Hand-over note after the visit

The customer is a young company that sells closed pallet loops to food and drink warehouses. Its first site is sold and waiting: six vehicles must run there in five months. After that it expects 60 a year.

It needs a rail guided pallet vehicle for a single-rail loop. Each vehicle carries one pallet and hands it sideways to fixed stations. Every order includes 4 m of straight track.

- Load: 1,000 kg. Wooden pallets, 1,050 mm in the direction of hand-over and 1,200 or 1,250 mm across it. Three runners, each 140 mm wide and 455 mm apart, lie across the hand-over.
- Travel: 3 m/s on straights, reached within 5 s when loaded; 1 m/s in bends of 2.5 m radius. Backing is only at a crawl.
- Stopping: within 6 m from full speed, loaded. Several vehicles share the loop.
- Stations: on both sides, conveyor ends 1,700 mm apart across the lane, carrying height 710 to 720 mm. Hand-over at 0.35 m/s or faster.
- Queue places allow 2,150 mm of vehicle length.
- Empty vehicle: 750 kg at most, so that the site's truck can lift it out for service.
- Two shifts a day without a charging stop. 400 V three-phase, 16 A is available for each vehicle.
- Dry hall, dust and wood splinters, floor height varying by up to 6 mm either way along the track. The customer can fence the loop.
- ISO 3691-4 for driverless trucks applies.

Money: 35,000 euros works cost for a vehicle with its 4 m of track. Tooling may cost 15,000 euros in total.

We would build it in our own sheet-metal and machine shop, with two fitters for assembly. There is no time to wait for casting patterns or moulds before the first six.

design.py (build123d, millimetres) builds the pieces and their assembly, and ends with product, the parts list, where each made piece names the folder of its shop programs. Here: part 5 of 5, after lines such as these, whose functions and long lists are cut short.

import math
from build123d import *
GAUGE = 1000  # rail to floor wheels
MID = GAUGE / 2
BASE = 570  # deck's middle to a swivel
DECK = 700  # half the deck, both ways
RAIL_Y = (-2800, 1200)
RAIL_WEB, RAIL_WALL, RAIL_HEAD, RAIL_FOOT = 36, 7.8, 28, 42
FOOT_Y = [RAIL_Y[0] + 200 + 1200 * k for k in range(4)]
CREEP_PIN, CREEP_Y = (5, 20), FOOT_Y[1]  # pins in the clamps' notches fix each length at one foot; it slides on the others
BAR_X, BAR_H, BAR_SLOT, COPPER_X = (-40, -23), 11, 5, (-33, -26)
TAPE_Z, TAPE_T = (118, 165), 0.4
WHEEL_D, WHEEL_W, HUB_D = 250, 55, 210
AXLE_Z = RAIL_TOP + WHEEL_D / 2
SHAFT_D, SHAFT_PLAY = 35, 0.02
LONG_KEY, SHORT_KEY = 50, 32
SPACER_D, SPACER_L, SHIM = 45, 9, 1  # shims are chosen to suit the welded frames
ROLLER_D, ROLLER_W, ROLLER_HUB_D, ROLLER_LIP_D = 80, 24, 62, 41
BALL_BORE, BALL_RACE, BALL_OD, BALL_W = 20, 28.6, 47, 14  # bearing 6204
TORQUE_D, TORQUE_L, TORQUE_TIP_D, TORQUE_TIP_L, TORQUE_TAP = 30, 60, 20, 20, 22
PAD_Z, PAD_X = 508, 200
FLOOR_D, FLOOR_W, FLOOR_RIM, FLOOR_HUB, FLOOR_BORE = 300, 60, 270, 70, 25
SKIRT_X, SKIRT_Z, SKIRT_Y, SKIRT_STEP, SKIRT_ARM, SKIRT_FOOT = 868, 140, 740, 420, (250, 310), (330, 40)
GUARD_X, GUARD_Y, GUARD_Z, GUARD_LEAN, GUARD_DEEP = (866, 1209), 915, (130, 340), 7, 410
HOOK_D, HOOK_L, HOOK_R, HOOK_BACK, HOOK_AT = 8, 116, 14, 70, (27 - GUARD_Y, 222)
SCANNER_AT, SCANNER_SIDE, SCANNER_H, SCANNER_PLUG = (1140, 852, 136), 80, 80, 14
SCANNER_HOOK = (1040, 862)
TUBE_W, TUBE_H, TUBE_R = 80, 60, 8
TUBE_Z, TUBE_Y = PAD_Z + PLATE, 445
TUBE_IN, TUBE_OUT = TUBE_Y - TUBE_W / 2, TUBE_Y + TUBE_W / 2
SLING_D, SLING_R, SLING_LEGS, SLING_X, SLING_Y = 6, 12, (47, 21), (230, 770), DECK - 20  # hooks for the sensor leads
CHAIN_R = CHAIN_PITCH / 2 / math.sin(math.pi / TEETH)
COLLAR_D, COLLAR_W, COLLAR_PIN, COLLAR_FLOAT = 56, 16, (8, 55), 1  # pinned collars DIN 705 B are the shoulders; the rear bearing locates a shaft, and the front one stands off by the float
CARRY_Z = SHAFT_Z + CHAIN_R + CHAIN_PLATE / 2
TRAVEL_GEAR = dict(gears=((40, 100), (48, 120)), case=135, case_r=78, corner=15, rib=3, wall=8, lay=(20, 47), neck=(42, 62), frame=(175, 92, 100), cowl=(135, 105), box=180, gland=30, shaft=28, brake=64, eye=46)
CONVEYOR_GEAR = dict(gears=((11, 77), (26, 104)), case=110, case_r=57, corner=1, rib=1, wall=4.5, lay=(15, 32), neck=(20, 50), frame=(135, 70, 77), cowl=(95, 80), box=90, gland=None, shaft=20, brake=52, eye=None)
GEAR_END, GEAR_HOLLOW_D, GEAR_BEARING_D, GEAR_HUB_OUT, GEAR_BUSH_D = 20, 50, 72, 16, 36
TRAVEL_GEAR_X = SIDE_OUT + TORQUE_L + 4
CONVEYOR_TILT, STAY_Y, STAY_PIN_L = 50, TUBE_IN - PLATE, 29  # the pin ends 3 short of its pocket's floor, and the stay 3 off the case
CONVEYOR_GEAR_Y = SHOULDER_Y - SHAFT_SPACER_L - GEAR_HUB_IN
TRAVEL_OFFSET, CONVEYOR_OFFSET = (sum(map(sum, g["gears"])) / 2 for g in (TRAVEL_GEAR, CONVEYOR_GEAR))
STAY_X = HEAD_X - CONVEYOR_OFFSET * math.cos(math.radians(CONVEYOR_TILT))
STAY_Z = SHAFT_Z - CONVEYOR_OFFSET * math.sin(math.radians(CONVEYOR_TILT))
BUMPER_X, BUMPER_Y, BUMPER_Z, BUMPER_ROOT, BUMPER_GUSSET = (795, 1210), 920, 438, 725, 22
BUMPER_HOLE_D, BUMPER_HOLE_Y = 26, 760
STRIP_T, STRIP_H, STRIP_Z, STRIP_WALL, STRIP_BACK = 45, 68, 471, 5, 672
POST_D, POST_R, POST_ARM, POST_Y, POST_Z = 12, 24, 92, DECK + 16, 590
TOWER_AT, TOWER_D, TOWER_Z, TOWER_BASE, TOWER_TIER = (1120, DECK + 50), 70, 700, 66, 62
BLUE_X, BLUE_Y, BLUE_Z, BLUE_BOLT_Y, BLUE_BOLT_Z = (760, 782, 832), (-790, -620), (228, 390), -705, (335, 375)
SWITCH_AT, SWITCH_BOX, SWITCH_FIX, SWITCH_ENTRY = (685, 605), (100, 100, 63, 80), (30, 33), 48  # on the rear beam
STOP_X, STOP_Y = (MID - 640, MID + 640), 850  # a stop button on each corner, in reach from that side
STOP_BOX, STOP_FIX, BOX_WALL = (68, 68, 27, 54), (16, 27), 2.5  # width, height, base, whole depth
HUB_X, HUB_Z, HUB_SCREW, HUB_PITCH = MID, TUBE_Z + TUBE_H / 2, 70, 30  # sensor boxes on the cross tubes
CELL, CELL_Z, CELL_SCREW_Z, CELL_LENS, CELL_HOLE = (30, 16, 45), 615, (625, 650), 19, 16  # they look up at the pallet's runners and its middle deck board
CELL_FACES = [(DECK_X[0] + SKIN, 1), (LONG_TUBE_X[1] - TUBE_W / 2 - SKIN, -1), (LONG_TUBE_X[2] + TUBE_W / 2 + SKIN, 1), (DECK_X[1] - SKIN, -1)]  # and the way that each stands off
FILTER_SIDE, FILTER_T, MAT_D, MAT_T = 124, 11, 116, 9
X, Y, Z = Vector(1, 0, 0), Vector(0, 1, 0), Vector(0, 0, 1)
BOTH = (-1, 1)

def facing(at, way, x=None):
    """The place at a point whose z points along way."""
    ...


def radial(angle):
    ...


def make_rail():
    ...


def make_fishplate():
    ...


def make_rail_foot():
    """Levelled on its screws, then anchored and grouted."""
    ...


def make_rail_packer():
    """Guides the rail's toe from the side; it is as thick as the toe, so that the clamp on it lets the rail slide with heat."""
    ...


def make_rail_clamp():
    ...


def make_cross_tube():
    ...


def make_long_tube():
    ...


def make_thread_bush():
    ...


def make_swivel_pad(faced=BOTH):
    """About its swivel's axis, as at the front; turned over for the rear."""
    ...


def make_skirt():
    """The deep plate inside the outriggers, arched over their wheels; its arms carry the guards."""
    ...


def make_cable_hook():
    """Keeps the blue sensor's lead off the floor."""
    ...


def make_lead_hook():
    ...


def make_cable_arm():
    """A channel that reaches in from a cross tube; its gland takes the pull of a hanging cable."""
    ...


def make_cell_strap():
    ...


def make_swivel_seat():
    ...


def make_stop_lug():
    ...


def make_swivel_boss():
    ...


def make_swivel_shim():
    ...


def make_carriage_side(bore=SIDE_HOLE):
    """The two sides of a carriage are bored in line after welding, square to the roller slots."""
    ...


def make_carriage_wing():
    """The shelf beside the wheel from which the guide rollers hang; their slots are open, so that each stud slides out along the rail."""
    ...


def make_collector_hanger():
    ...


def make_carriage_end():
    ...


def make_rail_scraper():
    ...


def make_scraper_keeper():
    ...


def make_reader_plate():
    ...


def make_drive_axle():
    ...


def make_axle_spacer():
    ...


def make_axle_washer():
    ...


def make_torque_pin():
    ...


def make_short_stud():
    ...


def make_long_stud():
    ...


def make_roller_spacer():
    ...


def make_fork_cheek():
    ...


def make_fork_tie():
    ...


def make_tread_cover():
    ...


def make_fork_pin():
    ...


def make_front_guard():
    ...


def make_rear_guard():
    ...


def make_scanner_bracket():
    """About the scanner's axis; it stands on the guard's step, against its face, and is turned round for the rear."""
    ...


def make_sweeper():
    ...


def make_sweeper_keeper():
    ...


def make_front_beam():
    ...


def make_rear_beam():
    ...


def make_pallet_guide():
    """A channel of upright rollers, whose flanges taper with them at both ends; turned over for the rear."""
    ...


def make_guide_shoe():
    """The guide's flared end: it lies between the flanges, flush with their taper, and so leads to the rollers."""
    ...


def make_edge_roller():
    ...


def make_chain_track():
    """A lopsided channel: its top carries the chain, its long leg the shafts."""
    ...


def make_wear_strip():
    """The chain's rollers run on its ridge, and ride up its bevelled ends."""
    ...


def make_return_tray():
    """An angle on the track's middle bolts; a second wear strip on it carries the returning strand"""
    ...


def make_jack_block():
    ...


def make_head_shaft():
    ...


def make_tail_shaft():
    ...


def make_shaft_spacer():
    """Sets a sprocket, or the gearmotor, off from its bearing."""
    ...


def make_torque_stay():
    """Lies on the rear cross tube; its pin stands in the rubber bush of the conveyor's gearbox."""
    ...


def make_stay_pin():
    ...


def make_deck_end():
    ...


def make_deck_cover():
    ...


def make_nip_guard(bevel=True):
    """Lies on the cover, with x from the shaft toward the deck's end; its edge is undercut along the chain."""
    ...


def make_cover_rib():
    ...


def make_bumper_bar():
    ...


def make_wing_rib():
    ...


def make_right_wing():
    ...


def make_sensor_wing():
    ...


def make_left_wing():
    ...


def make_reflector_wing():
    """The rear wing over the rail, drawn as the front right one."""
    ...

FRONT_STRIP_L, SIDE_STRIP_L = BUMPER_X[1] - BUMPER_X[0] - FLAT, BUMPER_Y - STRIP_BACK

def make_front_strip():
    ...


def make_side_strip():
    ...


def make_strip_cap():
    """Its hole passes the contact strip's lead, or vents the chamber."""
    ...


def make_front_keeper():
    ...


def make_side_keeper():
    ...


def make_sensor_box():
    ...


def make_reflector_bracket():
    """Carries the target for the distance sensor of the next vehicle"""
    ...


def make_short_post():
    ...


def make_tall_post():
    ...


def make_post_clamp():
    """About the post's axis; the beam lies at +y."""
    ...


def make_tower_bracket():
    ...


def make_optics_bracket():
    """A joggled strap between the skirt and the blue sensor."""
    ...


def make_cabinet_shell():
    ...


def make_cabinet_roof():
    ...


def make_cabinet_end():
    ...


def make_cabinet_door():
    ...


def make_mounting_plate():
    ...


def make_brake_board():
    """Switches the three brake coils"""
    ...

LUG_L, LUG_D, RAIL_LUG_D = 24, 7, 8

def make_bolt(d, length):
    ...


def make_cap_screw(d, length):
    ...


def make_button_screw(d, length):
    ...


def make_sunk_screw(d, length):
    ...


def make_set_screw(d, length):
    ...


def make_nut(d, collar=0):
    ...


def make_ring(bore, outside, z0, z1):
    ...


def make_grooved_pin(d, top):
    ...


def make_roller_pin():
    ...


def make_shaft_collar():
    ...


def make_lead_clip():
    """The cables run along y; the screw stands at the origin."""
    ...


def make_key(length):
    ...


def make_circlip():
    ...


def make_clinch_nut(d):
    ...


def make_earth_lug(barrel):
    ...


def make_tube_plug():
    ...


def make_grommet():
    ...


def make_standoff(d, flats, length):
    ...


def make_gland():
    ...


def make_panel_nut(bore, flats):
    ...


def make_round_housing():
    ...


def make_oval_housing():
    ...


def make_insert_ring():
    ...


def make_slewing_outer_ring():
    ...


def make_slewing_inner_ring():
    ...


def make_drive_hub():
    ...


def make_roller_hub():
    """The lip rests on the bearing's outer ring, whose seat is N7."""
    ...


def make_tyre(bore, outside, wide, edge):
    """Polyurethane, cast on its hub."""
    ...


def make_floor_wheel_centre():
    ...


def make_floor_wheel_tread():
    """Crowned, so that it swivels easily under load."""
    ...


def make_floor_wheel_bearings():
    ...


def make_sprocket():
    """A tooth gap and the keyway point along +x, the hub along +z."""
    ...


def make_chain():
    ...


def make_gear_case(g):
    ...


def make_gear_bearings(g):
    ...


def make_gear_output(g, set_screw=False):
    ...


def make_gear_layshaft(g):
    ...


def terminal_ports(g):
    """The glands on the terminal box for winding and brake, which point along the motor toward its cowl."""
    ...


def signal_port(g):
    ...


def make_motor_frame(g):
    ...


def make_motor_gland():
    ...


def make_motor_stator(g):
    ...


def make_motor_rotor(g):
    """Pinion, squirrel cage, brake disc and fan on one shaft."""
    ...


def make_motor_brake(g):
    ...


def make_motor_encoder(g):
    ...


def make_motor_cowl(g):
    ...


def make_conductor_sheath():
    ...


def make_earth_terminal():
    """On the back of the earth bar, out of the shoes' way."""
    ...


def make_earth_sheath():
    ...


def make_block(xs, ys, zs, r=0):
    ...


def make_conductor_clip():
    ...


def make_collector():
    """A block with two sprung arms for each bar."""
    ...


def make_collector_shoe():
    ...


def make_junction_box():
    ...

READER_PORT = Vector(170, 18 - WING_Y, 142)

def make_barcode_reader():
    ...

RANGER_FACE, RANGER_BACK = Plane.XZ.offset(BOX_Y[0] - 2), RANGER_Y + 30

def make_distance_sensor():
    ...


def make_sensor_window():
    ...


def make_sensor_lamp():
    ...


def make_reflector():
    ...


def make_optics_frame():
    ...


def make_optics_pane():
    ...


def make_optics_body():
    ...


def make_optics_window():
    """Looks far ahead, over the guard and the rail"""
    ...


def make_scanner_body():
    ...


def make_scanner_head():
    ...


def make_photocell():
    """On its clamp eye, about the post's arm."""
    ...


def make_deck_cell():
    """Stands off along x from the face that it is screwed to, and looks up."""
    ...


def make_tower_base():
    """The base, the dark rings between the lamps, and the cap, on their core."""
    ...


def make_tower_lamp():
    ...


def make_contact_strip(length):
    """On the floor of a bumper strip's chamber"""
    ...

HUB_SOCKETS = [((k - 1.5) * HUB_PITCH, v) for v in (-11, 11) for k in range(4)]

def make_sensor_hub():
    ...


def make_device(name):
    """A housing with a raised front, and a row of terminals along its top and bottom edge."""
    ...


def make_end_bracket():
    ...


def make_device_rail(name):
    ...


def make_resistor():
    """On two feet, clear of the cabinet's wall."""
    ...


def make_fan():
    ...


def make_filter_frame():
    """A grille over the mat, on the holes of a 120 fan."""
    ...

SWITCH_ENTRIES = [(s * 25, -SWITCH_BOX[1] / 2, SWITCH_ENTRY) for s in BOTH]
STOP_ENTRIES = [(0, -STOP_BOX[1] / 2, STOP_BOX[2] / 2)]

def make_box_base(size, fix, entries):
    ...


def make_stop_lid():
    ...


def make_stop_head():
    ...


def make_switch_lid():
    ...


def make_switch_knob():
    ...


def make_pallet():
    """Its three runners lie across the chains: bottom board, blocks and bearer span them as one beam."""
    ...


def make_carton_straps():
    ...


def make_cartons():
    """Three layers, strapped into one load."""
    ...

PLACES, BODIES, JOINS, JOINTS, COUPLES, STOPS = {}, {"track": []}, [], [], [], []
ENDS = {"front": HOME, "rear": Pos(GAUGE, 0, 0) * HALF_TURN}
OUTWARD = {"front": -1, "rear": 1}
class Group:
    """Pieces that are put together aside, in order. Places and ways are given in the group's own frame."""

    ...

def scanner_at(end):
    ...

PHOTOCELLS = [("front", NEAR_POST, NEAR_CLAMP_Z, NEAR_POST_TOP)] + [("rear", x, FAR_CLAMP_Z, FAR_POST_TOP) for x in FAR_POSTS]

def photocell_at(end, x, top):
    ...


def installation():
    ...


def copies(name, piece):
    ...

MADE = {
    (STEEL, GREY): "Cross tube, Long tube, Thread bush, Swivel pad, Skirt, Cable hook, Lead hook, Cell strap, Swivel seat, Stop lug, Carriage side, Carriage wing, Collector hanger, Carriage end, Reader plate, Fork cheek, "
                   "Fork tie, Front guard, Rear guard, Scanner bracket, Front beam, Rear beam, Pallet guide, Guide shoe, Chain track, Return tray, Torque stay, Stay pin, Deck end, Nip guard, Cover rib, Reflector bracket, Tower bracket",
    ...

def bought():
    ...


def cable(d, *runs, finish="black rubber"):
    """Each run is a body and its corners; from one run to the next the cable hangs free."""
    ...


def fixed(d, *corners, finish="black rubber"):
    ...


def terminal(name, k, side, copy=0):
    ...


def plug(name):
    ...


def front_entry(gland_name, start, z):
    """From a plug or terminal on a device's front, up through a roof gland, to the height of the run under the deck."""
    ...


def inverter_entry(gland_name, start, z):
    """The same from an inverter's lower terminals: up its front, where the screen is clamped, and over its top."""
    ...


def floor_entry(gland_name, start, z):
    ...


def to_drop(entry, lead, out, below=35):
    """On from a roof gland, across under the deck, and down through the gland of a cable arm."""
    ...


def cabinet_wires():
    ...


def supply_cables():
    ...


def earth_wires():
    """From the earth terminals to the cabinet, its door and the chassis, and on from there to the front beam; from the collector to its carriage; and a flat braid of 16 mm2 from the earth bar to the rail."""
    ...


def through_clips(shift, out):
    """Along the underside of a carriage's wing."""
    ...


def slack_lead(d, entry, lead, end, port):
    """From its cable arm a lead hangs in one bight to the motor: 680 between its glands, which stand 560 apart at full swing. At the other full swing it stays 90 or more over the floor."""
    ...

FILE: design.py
def drive_cables():
    cables = []
    for k, end in enumerate(ENDS):
        out, body = OUTWARD[end], f"{end} carriage"
        motor = facing((TRAVEL_GEAR_X, out * (BASE + TRAVEL_OFFSET), AXLE_Z), X, Y * out)
        mouth = signal_port(TRAVEL_GEAR) + radial(TRAVEL_GEAR["gland"]) * (85 if end == "front" else 65)
        port, brake, signal, mouth = ((motor * Pos(p)).position for p in (*terminal_ports(TRAVEL_GEAR), signal_port(TRAVEL_GEAR), mouth))
        cables.append(slack_lead(11, inverter_entry(f"{end} motor", terminal("Travel inverter", 3, -1, k), 625 + 25 * k), "motor", end, port))
        cables.append(slack_lead(7, front_entry(f"{end} brake", plug(f"{end} brake"), 604 + 14 * k), "brake", end, brake))
        loop = [(270, -840, 85), (365, -870, 100)] if end == "front" else [(270, mouth.Y, 170), (270, mouth.Y, mouth.Z - 10)]
        entry = inverter_entry(f"{end} encoder", terminal("Travel inverter", 0, -1, k), 612 + 25 * k)
        cables.append(cable(8, to_drop(entry, "encoder", out), (body, *through_clips(3.5, out), (215, out * 750, 190), *loop, mouth, signal)))
    tilt = math.radians(CONVEYOR_TILT)
    motor = facing((STAY_X, CONVEYOR_GEAR_Y, STAY_Z), -Y, (-math.cos(tilt), 0, -math.sin(tilt)))
    entries = inverter_entry("conveyor motor", terminal("Conveyor inverter", 3, -1), 595), front_entry("conveyor brake", plug("conveyor brake"), 595)
    for d, entry, at in zip((9, 7), entries, terminal_ports(CONVEYOR_GEAR)):
        port, (_, y, z) = (motor * Pos(at)).position, entry[-1]
        cables.append(fixed(d, *entry, (port.X, y, z), (port.X, y, port.Z), port))
    reader, entry = READER_PORT + Vector(22, -BASE, 0), front_entry("reader", terminal("Controller", 7, -1), 660)
    cables.append(cable(7, to_drop(entry, "reader", -1), ("front carriage", *through_clips(-4, -1), (190, -690, 160), (reader.X + 60, -700, reader.Z), reader + X * 60, reader)))
    return cables


def lane(socket):
    """The sensor leads lie one under the other."""
    return 495 - 3 * socket


def hub_socket(n):
    u, v = HUB_SOCKETS[n]
    return Vector(HUB_X + u, 34 - TUBE_IN, HUB_Z + v)


def sensor_cables():
    cables = []
    for k, (end, frame) in enumerate(ENDS.items()):
        out, g = OUTWARD[end], Group(end, "chassis", frame)

        def from_hub(n, x):
            """From a socket, down, and under the cross tube to the side beam."""
            socket = hub_socket(n)
            y = socket.Y + (55 if socket.Z > HUB_Z else 35)
            return [g.point(p) for p in (socket, (socket.X, y, socket.Z), (socket.X, y, lane(n)), (socket.X, -TUBE_OUT, lane(n)), (x, 5 - DECK, lane(n)))]

        def from_controller(lead, start, x, z, n):
            """From a roof gland, across under the deck at z, down beside the hub at x, and under the cross tube to the side beam."""
            entry, y = front_entry(lead, start, z), out * (TUBE_IN - 65)
            return [*entry, (x, *entry[-1][1:]), (x, y, z), (x, y, lane(n)), (x, out * TUBE_OUT, lane(n)), (x + math.copysign(40, x - MID), out * (DECK - 5), lane(n))]

        def up_through_wing(n, x, u, v, lead=None):
            """Then along the beam, and up through the grommet at x, off its middle by u and v."""
            side, at = 1 if x < MID else -1, (x + u, out * BUMPER_HOLE_Y + v)
            return [*(lead or from_hub(n, HUB_X + 120 * side * out)), (x + side * 110, out * (DECK - 5), lane(n)), (*at, lane(n) - 6), (*at, 560)]

        socket, x = scanner_at(end) + Z * (SCANNER_H + SCANNER_PLUG), SKIRT_X - 28
        cradle = Vector(SCANNER_HOOK[0], out * (SCANNER_HOOK[1] + SLING_R), GUARD_Z[1] - SLING_LEGS[0] - 4)
        over_arm = (x, out * (DECK - 5), lane(7)), (x, out * 735, 420), (x + 10, out * 845, 400), (x + 4, out * 845, SKIRT_ARM[1] + 8), (SKIRT_X + 45, out * 845, SKIRT_ARM[1] + 8)
        cables.append(fixed(7, *from_controller(f"{end} scanner", terminal("Controller", 6 - k, -1), 615, 608, 7), *over_arm, cradle - X * 50, (socket.X, cradle.Y, cradle.Z), socket + Z * 20, socket))
        entry, inlet = floor_entry(f"{end} hub", terminal("Terminal strip", 6 - 4 * k, -1), 660), g.point((HUB_X - HUB_SCREW + 8, 16 - TUBE_IN, HUB_Z + 12))
        side = g.point((HUB_X - 150, 24 - TUBE_IN, HUB_Z + 12))
        cables.append(fixed(10, *entry, (side.X, *entry[-1][1:]), (side.X, side.Y, entry[-1][2]), side, inlet))
        for s, n in zip(BOTH, (0, 3)):
            x, y = MID + s * (BUMPER_X[1] + 24 - MID), -BUMPER_Y - 24
            corners = ((x - s * 110, 5 - DECK, lane(n)), (x - s * 60, -645, STRIP_Z), (x, -645, STRIP_Z), (x, -STRIP_BACK - 8, STRIP_Z))
            cables.append(fixed(4, *from_hub(n, HUB_X + s * 140), *map(g.point, corners)))
            cables.append(fixed(3, *map(g.point, ((x, -BUMPER_Y, STRIP_Z), (x, y, STRIP_Z), (x - s * 24, y, STRIP_Z)))))
        for n, (_, x, _, top) in zip((2, 1), (cell for cell in PHOTOCELLS if cell[0] == end)):
            eye, beside = photocell_at(end, x, top) + Z * 45, (x + 17 * out, out * (POST_Y + 12))
            behind = [(-30, -POST_Y - 4, 560)] if end == "front" else []
            cables.append(fixed(4, *up_through_wing(n, 0 if x < MID else GAUGE, -5, 3 * out), *behind, (*beside, 560), (*beside, eye.Z), (eye.X + 9, beside[1], eye.Z)))
        if end == "front":
            cables.append(fixed(5, *up_through_wing(1, 0, 5, 0)[:-1], (5, -BUMPER_HOLE_Y, 590), (5, RANGER_BACK, 590)))
            for n, (x, s) in enumerate(CELL_FACES, 4):
                socket, lens, z = hub_socket(n), x + s * CELL_LENS, TUBE_Z + TUBE_H + 3
                y = socket.Y + 30 + 5 * abs(n - 5.5)
                cables.append(fixed(4, socket, (socket.X, y, socket.Z), (socket.X + math.copysign(40, lens - MID), y, z), (lens, y, z), (lens, 0, z), (lens, 0, CELL_Z - 8)))
        else:
            cables.append(fixed(6, *up_through_wing(4, GAUGE, 4, 3), (*TOWER_AT, 560), (*TOWER_AT, TOWER_Z + 30)))
            first, second = hub_socket(4) + Y * 55, hub_socket(5)
            cables.append(fixed(4, *map(g.point, (second, second + Y * 55, first - Z * 45, first - Z * 55))))  # the tower's lead forks to a second socket
        starts, high = ((terminal("Controller", 1, -1), terminal("Controller", 0, -1)), 626) if end == "front" else ((terminal("Controller", 3, -1), terminal("Controller", 4, 1)), 608)
        for n, side, x, hole, start, down in zip((6, 5), ("left", "right"), STOP_X, (0, GAUGE), starts, (415, 590)):
            stop = Vector(x, out * (STOP_Y - STOP_BOX[1] / 2 + BOX_WALL), PAD_Z + STOP_BOX[2] / 2)
            cables.append(fixed(7, *up_through_wing(n, hole, 0, -4.5 * out, from_controller(f"{end} {side} stop", start, down, high, n)), (x, out * (BUMPER_HOLE_Y - 25), stop.Z), stop))  # behind the sensor box
    entry, down = front_entry("optics", terminal("Controller", 2, -1), 634), (430, 65 - TUBE_IN)
    hook, x = Vector(SKIRT_X - HOOK_L + 25, HOOK_AT[0] + HOOK_R, HOOK_AT[1]), SKIRT_X - 18
    sag = ((320, -690, 500), (370, -715, 450), (440, -715, 450), (500, -690, 505), (700, -660, 490), (x, -690, 420), (x, -760, 410), (x, -760, 195))  # outside the wheel's sweep
    cables.append(fixed(7, *entry, (down[0], *entry[-1][1:]), (*down, entry[-1][2]), (*down, 505), (down[0], -TUBE_OUT, 505), *sag, hook - Z * 30, hook + Z * 45, (807, BLUE_Y[0] + 8, hook.Z + 45)))
    return cables


def rolled(mm, diameter):
    return round(math.degrees(2 * mm / diameter), 1)


def travel_to(mm):
    rollers = {joint["name"]: math.copysign(1, joint["at"][0]) * rolled(mm, ROLLER_D) for joint in JOINTS if " guide " in joint["name"]}
    return {"travel": mm, **{f"{end} floor wheel": rolled(mm, FLOOR_D) for end in ENDS}, **rollers}


def convey_to(mm):
    return {"transfer": mm, "head shaft": rolled(mm, 2 * CHAIN_R)}


if __name__ == "__main__":
    order = installation().steps
    assembly = Compound(children=[
        *copies("Rail", make_rail()),  # Rail
        *copies("Rail foot", make_rail_foot()),  # Rail foot
        *copies("Rail packer", make_rail_packer()),  # Rail packer
        *copies("Rail clamp", make_rail_clamp()),  # Rail clamp
        *copies("Fishplate", make_fishplate()),  # Fishplate
        *copies("Cross tube", make_cross_tube()),  # Cross tube
        *copies("Long tube", make_long_tube()),  # Long tube
        *copies("Thread bush", make_thread_bush()),  # Thread bush
        *copies("Swivel pad", make_swivel_pad()),  # Swivel pad
        *copies("Skirt", make_skirt()),  # Skirt
        *copies("Cable hook", make_cable_hook()),  # Cable hook
        *copies("Lead hook", make_lead_hook()),  # Lead hook
        *copies("Cable arm", make_cable_arm()),  # Cable arm
        *copies("Cell strap", make_cell_strap()),  # Cell strap
        *copies("Swivel seat", make_swivel_seat()),  # Swivel seat
        *copies("Stop lug", make_stop_lug()),  # Stop lug
        *copies("Swivel boss", make_swivel_boss()),  # Swivel boss
        *copies("Swivel shim", make_swivel_shim()),  # Swivel shim
        *copies("Carriage side", make_carriage_side()),  # Carriage side
        *copies("Carriage wing", make_carriage_wing()),  # Carriage wing
        *copies("Collector hanger", make_collector_hanger()),  # Collector hanger
        *copies("Carriage end", make_carriage_end()),  # Carriage end
        *copies("Rail scraper", make_rail_scraper()),  # Rail scraper
        *copies("Scraper keeper", make_scraper_keeper()),  # Scraper keeper
        *copies("Reader plate", make_reader_plate()),  # Reader plate
        *copies("Drive axle", make_drive_axle()),  # Drive axle
        *copies("Axle spacer", make_axle_spacer()),  # Axle spacer
        *copies("Axle washer", make_axle_washer()),  # Axle washer
        *copies("Torque pin", make_torque_pin()),  # Torque pin
        *copies("Short stud", make_short_stud()),  # Short stud
        *copies("Long stud", make_long_stud()),  # Long stud
        *copies("Roller spacer", make_roller_spacer()),  # Roller spacer
        *copies("Fork cheek", make_fork_cheek()),  # Fork cheek
        *copies("Fork tie", make_fork_tie()),  # Fork tie
        *copies("Tread cover", make_tread_cover()),  # Tread cover
        *copies("Fork pin", make_fork_pin()),  # Fork pin
        *copies("Front guard", make_front_guard()),  # Front guard
        *copies("Rear guard", make_rear_guard()),  # Rear guard
        *copies("Scanner bracket", make_scanner_bracket()),  # Scanner bracket
        *copies("Sweeper", make_sweeper()),  # Sweeper
        *copies("Sweeper keeper", make_sweeper_keeper()),  # Sweeper keeper
        *copies("Front beam", make_front_beam()),  # Front beam
        *copies("Rear beam", make_rear_beam()),  # Rear beam
        *copies("Pallet guide", make_pallet_guide()),  # Pallet guide

        *copies("Guide shoe", make_guide_shoe()),  # Guide shoe
        *copies("Edge roller", make_edge_roller()),  # Edge roller
        *copies("Chain track", make_chain_track()),  # Chain track
        *copies("Wear strip", make_wear_strip()),  # Wear strip
        *copies("Return tray", make_return_tray()),  # Return tray
        *copies("Jack block", make_jack_block()),  # Jack block
        *copies("Head shaft", make_head_shaft()),  # Head shaft
        *copies("Tail shaft", make_tail_shaft()),  # Tail shaft
        *copies("Shaft spacer", make_shaft_spacer()),  # Shaft spacer
        *copies("Torque stay", make_torque_stay()),  # Torque stay
        *copies("Stay pin", make_stay_pin()),  # Stay pin
        *copies("Deck end", make_deck_end()),  # Deck end
        *copies("Deck cover", make_deck_cover()),  # Deck cover
        *copies("Nip guard", make_nip_guard()),  # Nip guard
        *copies("Cover rib", make_cover_rib()),  # Cover rib
        *copies("Bumper bar", make_bumper_bar()),  # Bumper bar
        *copies("Wing rib", make_wing_rib()),  # Wing rib
        *copies("Right wing", make_right_wing()),  # Right wing
        *copies("Sensor wing", make_sensor_wing()),  # Sensor wing
        *copies("Left wing", make_left_wing()),  # Left wing
        *copies("Reflector wing", make_reflector_wing()),  # Reflector wing
        *copies("Front strip", make_front_strip()),  # Front strip
        *copies("Side strip", make_side_strip()),  # Side strip
        *copies("Strip cap", make_strip_cap()),  # Strip cap
        *copies("Front keeper", make_front_keeper()),  # Front keeper
        *copies("Side keeper", make_side_keeper()),  # Side keeper
        *copies("Sensor box", make_sensor_box()),  # Sensor box
        *copies("Reflector bracket", make_reflector_bracket()),  # Reflector bracket
        *copies("Short post", make_short_post()),  # Short post
        *copies("Tall post", make_tall_post()),  # Tall post
        *copies("Post clamp", make_post_clamp()),  # Post clamp
        *copies("Tower bracket", make_tower_bracket()),  # Tower bracket
        *copies("Optics bracket", make_optics_bracket()),  # Optics bracket
        *copies("Cabinet shell", make_cabinet_shell()),  # Cabinet shell
        *copies("Cabinet roof", make_cabinet_roof()),  # Cabinet roof
        *copies("Cabinet end", make_cabinet_end()),  # Cabinet end
        *copies("Cabinet door", make_cabinet_door()),  # Cabinet door
        *copies("Mounting plate", make_mounting_plate()),  # Mounting plate
        *copies("Brake board", make_brake_board()),  # Brake board
        *copies("Travel gear case", make_gear_case(TRAVEL_GEAR)),  # Travel gear case
        *copies("Travel gear bearings", make_gear_bearings(TRAVEL_GEAR)),  # Travel gear bearings
        *copies("Travel gear output", make_gear_output(TRAVEL_GEAR)),  # Travel gear output
        *copies("Travel layshaft", make_gear_layshaft(TRAVEL_GEAR)),  # Travel layshaft
        *copies("Travel torque bush", make_ring(TORQUE_TIP_D + 0.1, GEAR_BUSH_D, 0, GEAR_END - 2)),  # Travel torque bush
        *copies("Travel motor frame", make_motor_frame(TRAVEL_GEAR)),  # Travel motor frame
        *copies("Travel stator", make_motor_stator(TRAVEL_GEAR)),  # Travel stator
        *copies("Travel rotor", make_motor_rotor(TRAVEL_GEAR)),  # Travel rotor
        *copies("Travel brake", make_motor_brake(TRAVEL_GEAR)),  # Travel brake
        *copies("Travel fan cowl", make_motor_cowl(TRAVEL_GEAR)),  # Travel fan cowl
        *copies("Conveyor gear case", make_gear_case(CONVEYOR_GEAR)),  # Conveyor gear case
        *copies("Conveyor gear bearings", make_gear_bearings(CONVEYOR_GEAR)),  # Conveyor gear bearings
        *copies("Conveyor gear output", make_gear_output(CONVEYOR_GEAR, set_screw=True)),  # Conveyor gear output
        *copies("Conveyor layshaft", make_gear_layshaft(CONVEYOR_GEAR)),  # Conveyor layshaft
        *copies("Conveyor torque bush", make_ring(TORQUE_TIP_D + 0.1, GEAR_BUSH_D, 0, GEAR_END - 2)),  # Conveyor torque bush
        *copies("Conveyor motor frame", make_motor_frame(CONVEYOR_GEAR)),  # Conveyor motor frame
        *copies("Conveyor stator", make_motor_stator(CONVEYOR_GEAR)),  # Conveyor stator
        *copies("Conveyor rotor", make_motor_rotor(CONVEYOR_GEAR)),  # Conveyor rotor
        *copies("Conveyor brake", make_motor_brake(CONVEYOR_GEAR)),  # Conveyor brake
        *copies("Conveyor fan cowl", make_motor_cowl(CONVEYOR_GEAR)),  # Conveyor fan cowl
        *copies("Travel encoder", make_motor_encoder(TRAVEL_GEAR)),  # Travel encoder
        *copies("Encoder gland", make_motor_gland()),  # Encoder gland
        *copies("Axle bearing housing", make_round_housing()),  # Axle bearing housing
        *copies("Axle bearing ring", make_insert_ring()),  # Axle bearing ring
        *copies("Conveyor bearing housing", make_oval_housing()),  # Conveyor bearing housing
        *copies("Conveyor bearing ring", make_insert_ring()),  # Conveyor bearing ring
        *copies("Swivel outer ring", make_slewing_outer_ring()),  # Swivel outer ring
        *copies("Swivel inner ring", make_slewing_inner_ring()),  # Swivel inner ring
        *copies("Roller bearing outer", make_ring(BALL_RACE, BALL_OD, 0, BALL_W)),  # Roller bearing outer
        *copies("Roller bearing inner", make_ring(BALL_BORE, BALL_RACE, 0, BALL_W)),  # Roller bearing inner
        *copies("Drive hub", make_drive_hub()),  # Drive hub
        *copies("Drive tyre", make_tyre(HUB_D, WHEEL_D, WHEEL_W, 2)),  # Drive tyre
        *copies("Roller hub", make_roller_hub()),  # Roller hub
        *copies("Roller tyre", make_tyre(ROLLER_HUB_D, ROLLER_D, ROLLER_W, 1.5)),  # Roller tyre
        *copies("Floor wheel centre", make_floor_wheel_centre()),  # Floor wheel centre
        *copies("Floor wheel tread", make_floor_wheel_tread()),  # Floor wheel tread
        *copies("Floor wheel bearings", make_floor_wheel_bearings()),  # Floor wheel bearings
        *copies("Sprocket", make_sprocket()),  # Sprocket
        *copies("Chain", make_chain()),  # Chain
        *copies("Conductor clip", make_conductor_clip()),  # Conductor clip
        *copies("Conductor sheath", make_conductor_sheath()),  # Conductor sheath
        *copies("Earth sheath", make_earth_sheath()),  # Earth sheath
        *copies("Earth terminal", make_earth_terminal()),  # Earth terminal
        *copies("Conductor", make_block(COPPER_X, RAIL_Y, (-BAR_SLOT / 2, BAR_SLOT / 2))),  # Conductor
        *copies("Barcode tape", make_block((RAIL_WEB / 2, RAIL_WEB / 2 + TAPE_T), RAIL_Y, TAPE_Z)),  # Barcode tape
        *copies("Collector", make_collector()),  # Collector
        *copies("Collector shoe", make_collector_shoe()),  # Collector shoe
        *copies("Junction box", make_junction_box()),  # Junction box
        *copies("Barcode reader", make_barcode_reader()),  # Barcode reader
        *copies("Distance sensor", make_distance_sensor()),  # Distance sensor
        *copies("Sensor window", make_sensor_window()),  # Sensor window
        *copies("Sensor lamp", make_sensor_lamp()),  # Sensor lamp
        *copies("Reflector", make_reflector()),  # Reflector
        *copies("Optics body", make_optics_body()),  # Optics body
        *copies("Optics frame", make_optics_frame()),  # Optics frame
        *copies("Optics pane", make_optics_pane()),  # Optics pane
        *copies("Optics window", make_optics_window()),  # Optics window
        *copies("Optics lamp", make_sensor_lamp()),  # Optics lamp
        *copies("Scanner body", make_scanner_body()),  # Scanner body
        *copies("Scanner head", make_scanner_head()),  # Scanner head
        *copies("Photocell", make_photocell()),  # Photocell
        *copies("Deck cell", make_deck_cell()),  # Deck cell
        *copies("Front contact strip", make_contact_strip(FRONT_STRIP_L)),  # Front contact strip
        *copies("Side contact strip", make_contact_strip(SIDE_STRIP_L)),  # Side contact strip
        *copies("Tower body", make_tower_base()),  # Tower body
        *copies("Blue lamp", make_tower_lamp()),  # Blue lamp
        *copies("Green lamp", make_tower_lamp()),  # Green lamp
        *copies("Red lamp", make_tower_lamp()),  # Red lamp
        *copies("Sensor hub", make_sensor_hub()),  # Sensor hub
        *copies("Travel inverter", make_device("Travel inverter")),  # Travel inverter
        *copies("Conveyor inverter", make_device("Conveyor inverter")),  # Conveyor inverter
        *copies("Power supply", make_device("Power supply")),  # Power supply
        *copies("Controller", make_device("Controller")),  # Controller
        *copies("Edge relay", make_device("Edge relay")),  # Edge relay
        *copies("Safety relay", make_device("Safety relay")),  # Safety relay
        *copies("Contactor", make_device("Contactor")),  # Contactor
        *copies("Breaker", make_device("Breaker")),  # Breaker
        *copies("Terminal strip", make_device("Terminal strip")),  # Terminal strip
        *copies("Supply terminals", make_device("Supply terminals")),  # Supply terminals
        *copies("Long device rail", make_device_rail("Long device rail")),  # Long device rail
        *copies("Short device rail", make_device_rail("Short device rail")),  # Short device rail
        *copies("End bracket", make_end_bracket()),  # End bracket
        *copies("Braking resistor", make_resistor()),  # Braking resistor
        *copies("Cabinet fan", make_fan()),  # Cabinet fan
        *copies("Filter frame", make_filter_frame()),  # Filter frame
        *copies("Filter mat", make_ring(0, MAT_D, 0, MAT_T)),  # Filter mat
        *copies("Stop button base", make_box_base(STOP_BOX, STOP_FIX, STOP_ENTRIES)),  # Stop button base
        *copies("Stop button lid", make_stop_lid()),  # Stop button lid
        *copies("Stop button head", make_stop_head()),  # Stop button head
        *copies("Main switch base", make_box_base(SWITCH_BOX, SWITCH_FIX, SWITCH_ENTRIES)),  # Main switch base
        *copies("Main switch lid", make_switch_lid()),  # Main switch lid
        *copies("Main switch knob", make_switch_knob()),  # Main switch knob
        *copies("Cable gland", make_gland()),  # Cable gland
        *copies("Gland nut", make_panel_nut(20, 26)),  # Gland nut
        *copies("Plate standoff", make_standoff(6, 10, 15)),  # Plate standoff
        *copies("Board standoff", make_standoff(3, 5.5, 10)),  # Board standoff
        *copies("Clinch nut M5", make_clinch_nut(5)),  # Clinch nut M5
        *copies("Clinch nut M6", make_clinch_nut(6)),  # Clinch nut M6
        *copies("Clinch nut M8", make_clinch_nut(8)),  # Clinch nut M8
        *copies("Wedge lock washer", make_ring(13, 19.5, 0, 2)),  # Wedge lock washer
        *copies("Cable clip", make_lead_clip()),  # Cable clip
        *copies("Axle shim", make_ring(SHAFT_D, SPACER_D, 0, SHIM)),  # Axle shim
        *copies("Fork shim", make_ring(FLOOR_BORE, FLOOR_BORE + 10, 0, SHIM)),  # Fork shim
        *copies("Earth stud", make_bolt(8, 16)),  # Earth stud
        *copies("Earth lock washer", make_ring(8.4, 15, 0, 0.8)),  # Earth lock washer
        *copies("Earth lug", make_earth_lug(LUG_D)),  # Earth lug
        *copies("Rail lug", make_earth_lug(RAIL_LUG_D)),  # Rail lug
        *copies("Grommet", make_grommet()),  # Grommet
        *copies("Tube plug", make_tube_plug()),  # Tube plug
        *copies("Long key", make_key(LONG_KEY)),  # Long key
        *copies("Short key", make_key(SHORT_KEY)),  # Short key
        *copies("Circlip", make_circlip()),  # Circlip
        *copies("Roller pin", make_roller_pin()),  # Roller pin
        *copies("Shaft collar", make_shaft_collar()),  # Shaft collar
        *copies("Collar pin", make_grooved_pin(*COLLAR_PIN)),  # Collar pin
        *copies("Creep pin", make_grooved_pin(*CREEP_PIN)),  # Creep pin
        *copies("Pallet", make_pallet()),  # Pallet
        *copies("Cartons", make_cartons()),  # Cartons
        *copies("Carton straps", make_carton_straps()),  # Carton straps
        *copies("Bolt M6x12", make_bolt(6, 12)),  # Bolt M6x12
        *copies("Bolt M6x16", make_bolt(6, 16)),  # Bolt M6x16
        *copies("Bolt M6x20", make_bolt(6, 20)),  # Bolt M6x20
        *copies("Bolt M8x12", make_bolt(8, 12)),  # Bolt M8x12
        *copies("Bolt M8x16", make_bolt(8, 16)),  # Bolt M8x16
        *copies("Bolt M8x25", make_bolt(8, 25)),  # Bolt M8x25
        *copies("Bolt M10x60", make_bolt(10, 60)),  # Bolt M10x60
        *copies("Bolt M12x30", make_bolt(12, 30)),  # Bolt M12x30
        *copies("Bolt M12x40", make_bolt(12, 40)),  # Bolt M12x40
        *copies("Bolt M14x35", make_bolt(14, 35)),  # Bolt M14x35
        *copies("Button screw M5x8", make_button_screw(5, 8)),  # Button screw M5x8
        *copies("Button screw M6x8", make_button_screw(6, 8)),  # Button screw M6x8
        *copies("Button screw M6x10", make_button_screw(6, 10)),  # Button screw M6x10
        *copies("Button screw M6x12", make_button_screw(6, 12)),  # Button screw M6x12
        *copies("Button screw M6x16", make_button_screw(6, 16)),  # Button screw M6x16
        *copies("Button screw M8x16", make_button_screw(8, 16)),  # Button screw M8x16
        *copies("Button screw M8x20", make_button_screw(8, 20)),  # Button screw M8x20
        *copies("Cap screw M3x6", make_cap_screw(3, 6)),  # Cap screw M3x6
        *copies("Cap screw M3x10", make_cap_screw(3, 10)),  # Cap screw M3x10
        *copies("Cap screw M4x8", make_cap_screw(4, 8)),  # Cap screw M4x8
        *copies("Cap screw M4x12", make_cap_screw(4, 12)),  # Cap screw M4x12
        *copies("Cap screw M4x16", make_cap_screw(4, 16)),  # Cap screw M4x16
        *copies("Cap screw M4x25", make_cap_screw(4, 25)),  # Cap screw M4x25
        *copies("Cap screw M4x35", make_cap_screw(4, 35)),  # Cap screw M4x35
        *copies("Cap screw M5x16", make_cap_screw(5, 16)),  # Cap screw M5x16
        *copies("Cap screw M5x25", make_cap_screw(5, 25)),  # Cap screw M5x25
        *copies("Cap screw M5x45", make_cap_screw(5, 45)),  # Cap screw M5x45
        *copies("Cap screw M6x40", make_cap_screw(6, 40)),  # Cap screw M6x40
        *copies("Cap screw M12x25", make_cap_screw(12, 25)),  # Cap screw M12x25
        *copies("Cap screw M12x30", make_cap_screw(12, 30)),  # Cap screw M12x30
        *copies("Set screw M4x16", make_set_screw(4, 16)),  # Set screw M4x16
        *copies("Set screw M5x6", make_set_screw(5, 6)),  # Set screw M5x6
        *copies("Set screw M6x10", make_set_screw(6, 10)),  # Set screw M6x10
        *copies("Set screw M8x6", make_set_screw(8, 6)),  # Set screw M8x6
        *copies("Set screw M8x8", make_set_screw(8, 8)),  # Set screw M8x8
        *copies("Set screw M8x25", make_set_screw(8, 25)),  # Set screw M8x25
        *copies("Sunk screw M4x10", make_sunk_screw(4, 10)),  # Sunk screw M4x10
        *copies("Nut M8", make_nut(8)),  # Nut M8
        *copies("Nut M10", make_nut(10)),  # Nut M10
        *copies("Nut M12", make_nut(12)),  # Nut M12
        *copies("Nut M14", make_nut(14)),  # Nut M14
        *copies("Lock nut M4", make_nut(4, collar=1.8)),  # Lock nut M4
        *copies("Washer M5", make_ring(5.3, 10, 0, 1)),  # Washer M5
        *copies("Washer M6", make_ring(6.4, 12, 0, 1.6)),  # Washer M6
        *copies("Washer M14", make_ring(15, 28, 0, 2.5)),  # Washer M14
        *copies("Washer M16", make_ring(17, 30, 0, 3)),  # Washer M16
        *copies("Lock nut M16", make_nut(16, collar=4.8)),  # Lock nut M16
        *copies("Lock nut M20", make_nut(20, collar=6)),  # Lock nut M20
        *copies("Washer M20", make_ring(21, 37, 0, 3)),  # Washer M20
    ])
    product = {
        "name": "Rail guided pallet vehicle",
        "yearly": 60,
        "pieces": {**{name: {"folder": name.lower().replace(" ", "_"), "material": material, "finish": finish} for (material, finish), names in MADE.items() for name in names.split(", ")}, **bought()},
        "bodies": BODIES,
        "joins": JOINS,
        "joints": JOINTS,
        "stops": STOPS,
        "couples": COUPLES,
        "drives": [
            # Two equal gearmotors share the travel; the front one is named, with the force of both
            {"joint": "travel", "by": ["Travel stator-1", "Travel rotor-1"], "rated": 1410, "peak": 2100, "speed": 3000, "brake": True},
            {"joint": "head shaft", "by": ["Conveyor stator-1", "Conveyor rotor-1"], "rated": 135, "peak": 200, "speed": 300, "brake": True},
        ],
        "tools": [{"on": "Chain-1", "at": [MID, 0, round(CARRY_Z)], "payload_kg": 1000}],
        "carries": [{"on": ["Chain-1", "Chain-2"], "newtons": 9810}],
        # 400 V, three phases and earth, 16 A: conductor bars, collector, 20 A fuses in the junction box, supply terminals, main switch, breaker, two contactors in series, inverters.
        #   Each length of rail is bonded to the earth bar, by 16 mm2.
        #   Travel motors, 4.7 A (7 A peak) each: one vector inverter each, 4 x 2.5 mm2; their encoders return to it on cables of their own.
        #   Conveyor motor, 1.9 A (2.9 A peak): its inverter, 4 x 1.5 mm2. The braking resistor hangs on the travel inverters' common DC link.
        #   The two control bars bring the loop's orders by the same cable to the supply terminals, and from there to the controller.
        # 24 V 10 A from the power supply, fused at the terminal strip: controller 1 A, safety and edge relays and contactor coils 0.8 A, fan 0.2 A, sensors and tower 1.2 A, safety scanners 0.6 A.
        #   Brakes, 1.25 + 1.25 + 0.8 A: three outputs of the brake board, which the safety relay feeds and the controller switches; 2 x 1.5 mm2 each. A 51 V clamp empties each coil in 0.05 s.
        #   The barcode reader, the obstacle scanner and the two safety scanners go straight to the controller. So does each stop button, by four cores: its two channels have different test pulses, so a short between them shows.
        #   Distance sensor, deck cells and bumper strips take one socket each of the two sensor hubs, and the tower's three lamps two; the hubs go to the terminal strip.
        #   The two inner deck cells stop the pallet, loaded or empty; travel is barred while only one of them, or a cell at a deck end, sees it.
        # The stop buttons, the two edge relays (four 8k2 bumper corners) and the safety scanners lie on fail-safe inputs, whose output opens the safety relay; that drops both contactors and the brake supply.
        #   The brakes give 2 x 16 N m x 6.25 / 0.125 m = 1600 N, which is 0.46 of the empty vehicle's load on the rail, so the wheels keep rolling.
        #   They stop 1640 kg from 3 m/s in 4.6 m, or 5.2 m with 0.2 s of delay, inside the front scanner's 7 m field. In the 15 m warning field the drives stop it in 5.8 m.
        #   It backs only at 0.3 m/s, which the encoders watch, and then stops in 0.11 m; the rear scanner's field reaches 0.5 m past the bumper.
        #   The loop is fenced, as its live bars ask, and a gate that opens cuts them off; the rail hides the floor on the bars' side from the low scanners, and the obstacle scanner looks over it.
        "cables": cabinet_wires() + supply_cables() + earth_wires() + drive_cables() + sensor_cables(),
        "order": order,
        "stands": False,  # the rail's feet are anchored; the two outrigger wheels stand on the same floor
        "mounted": [f"Rail foot-{k + 1}" for k in range(len(FOOT_Y))],
        "spec": {"grams": 680000, "volts": 400, "watts": 5400, "ip": 20},
        "show": [
            {"move": travel_to(1800), "seconds": 3},
            {"move": convey_to(450), "seconds": 1.5},
            {"move": convey_to(0), "seconds": 1.5},
        ],
    }
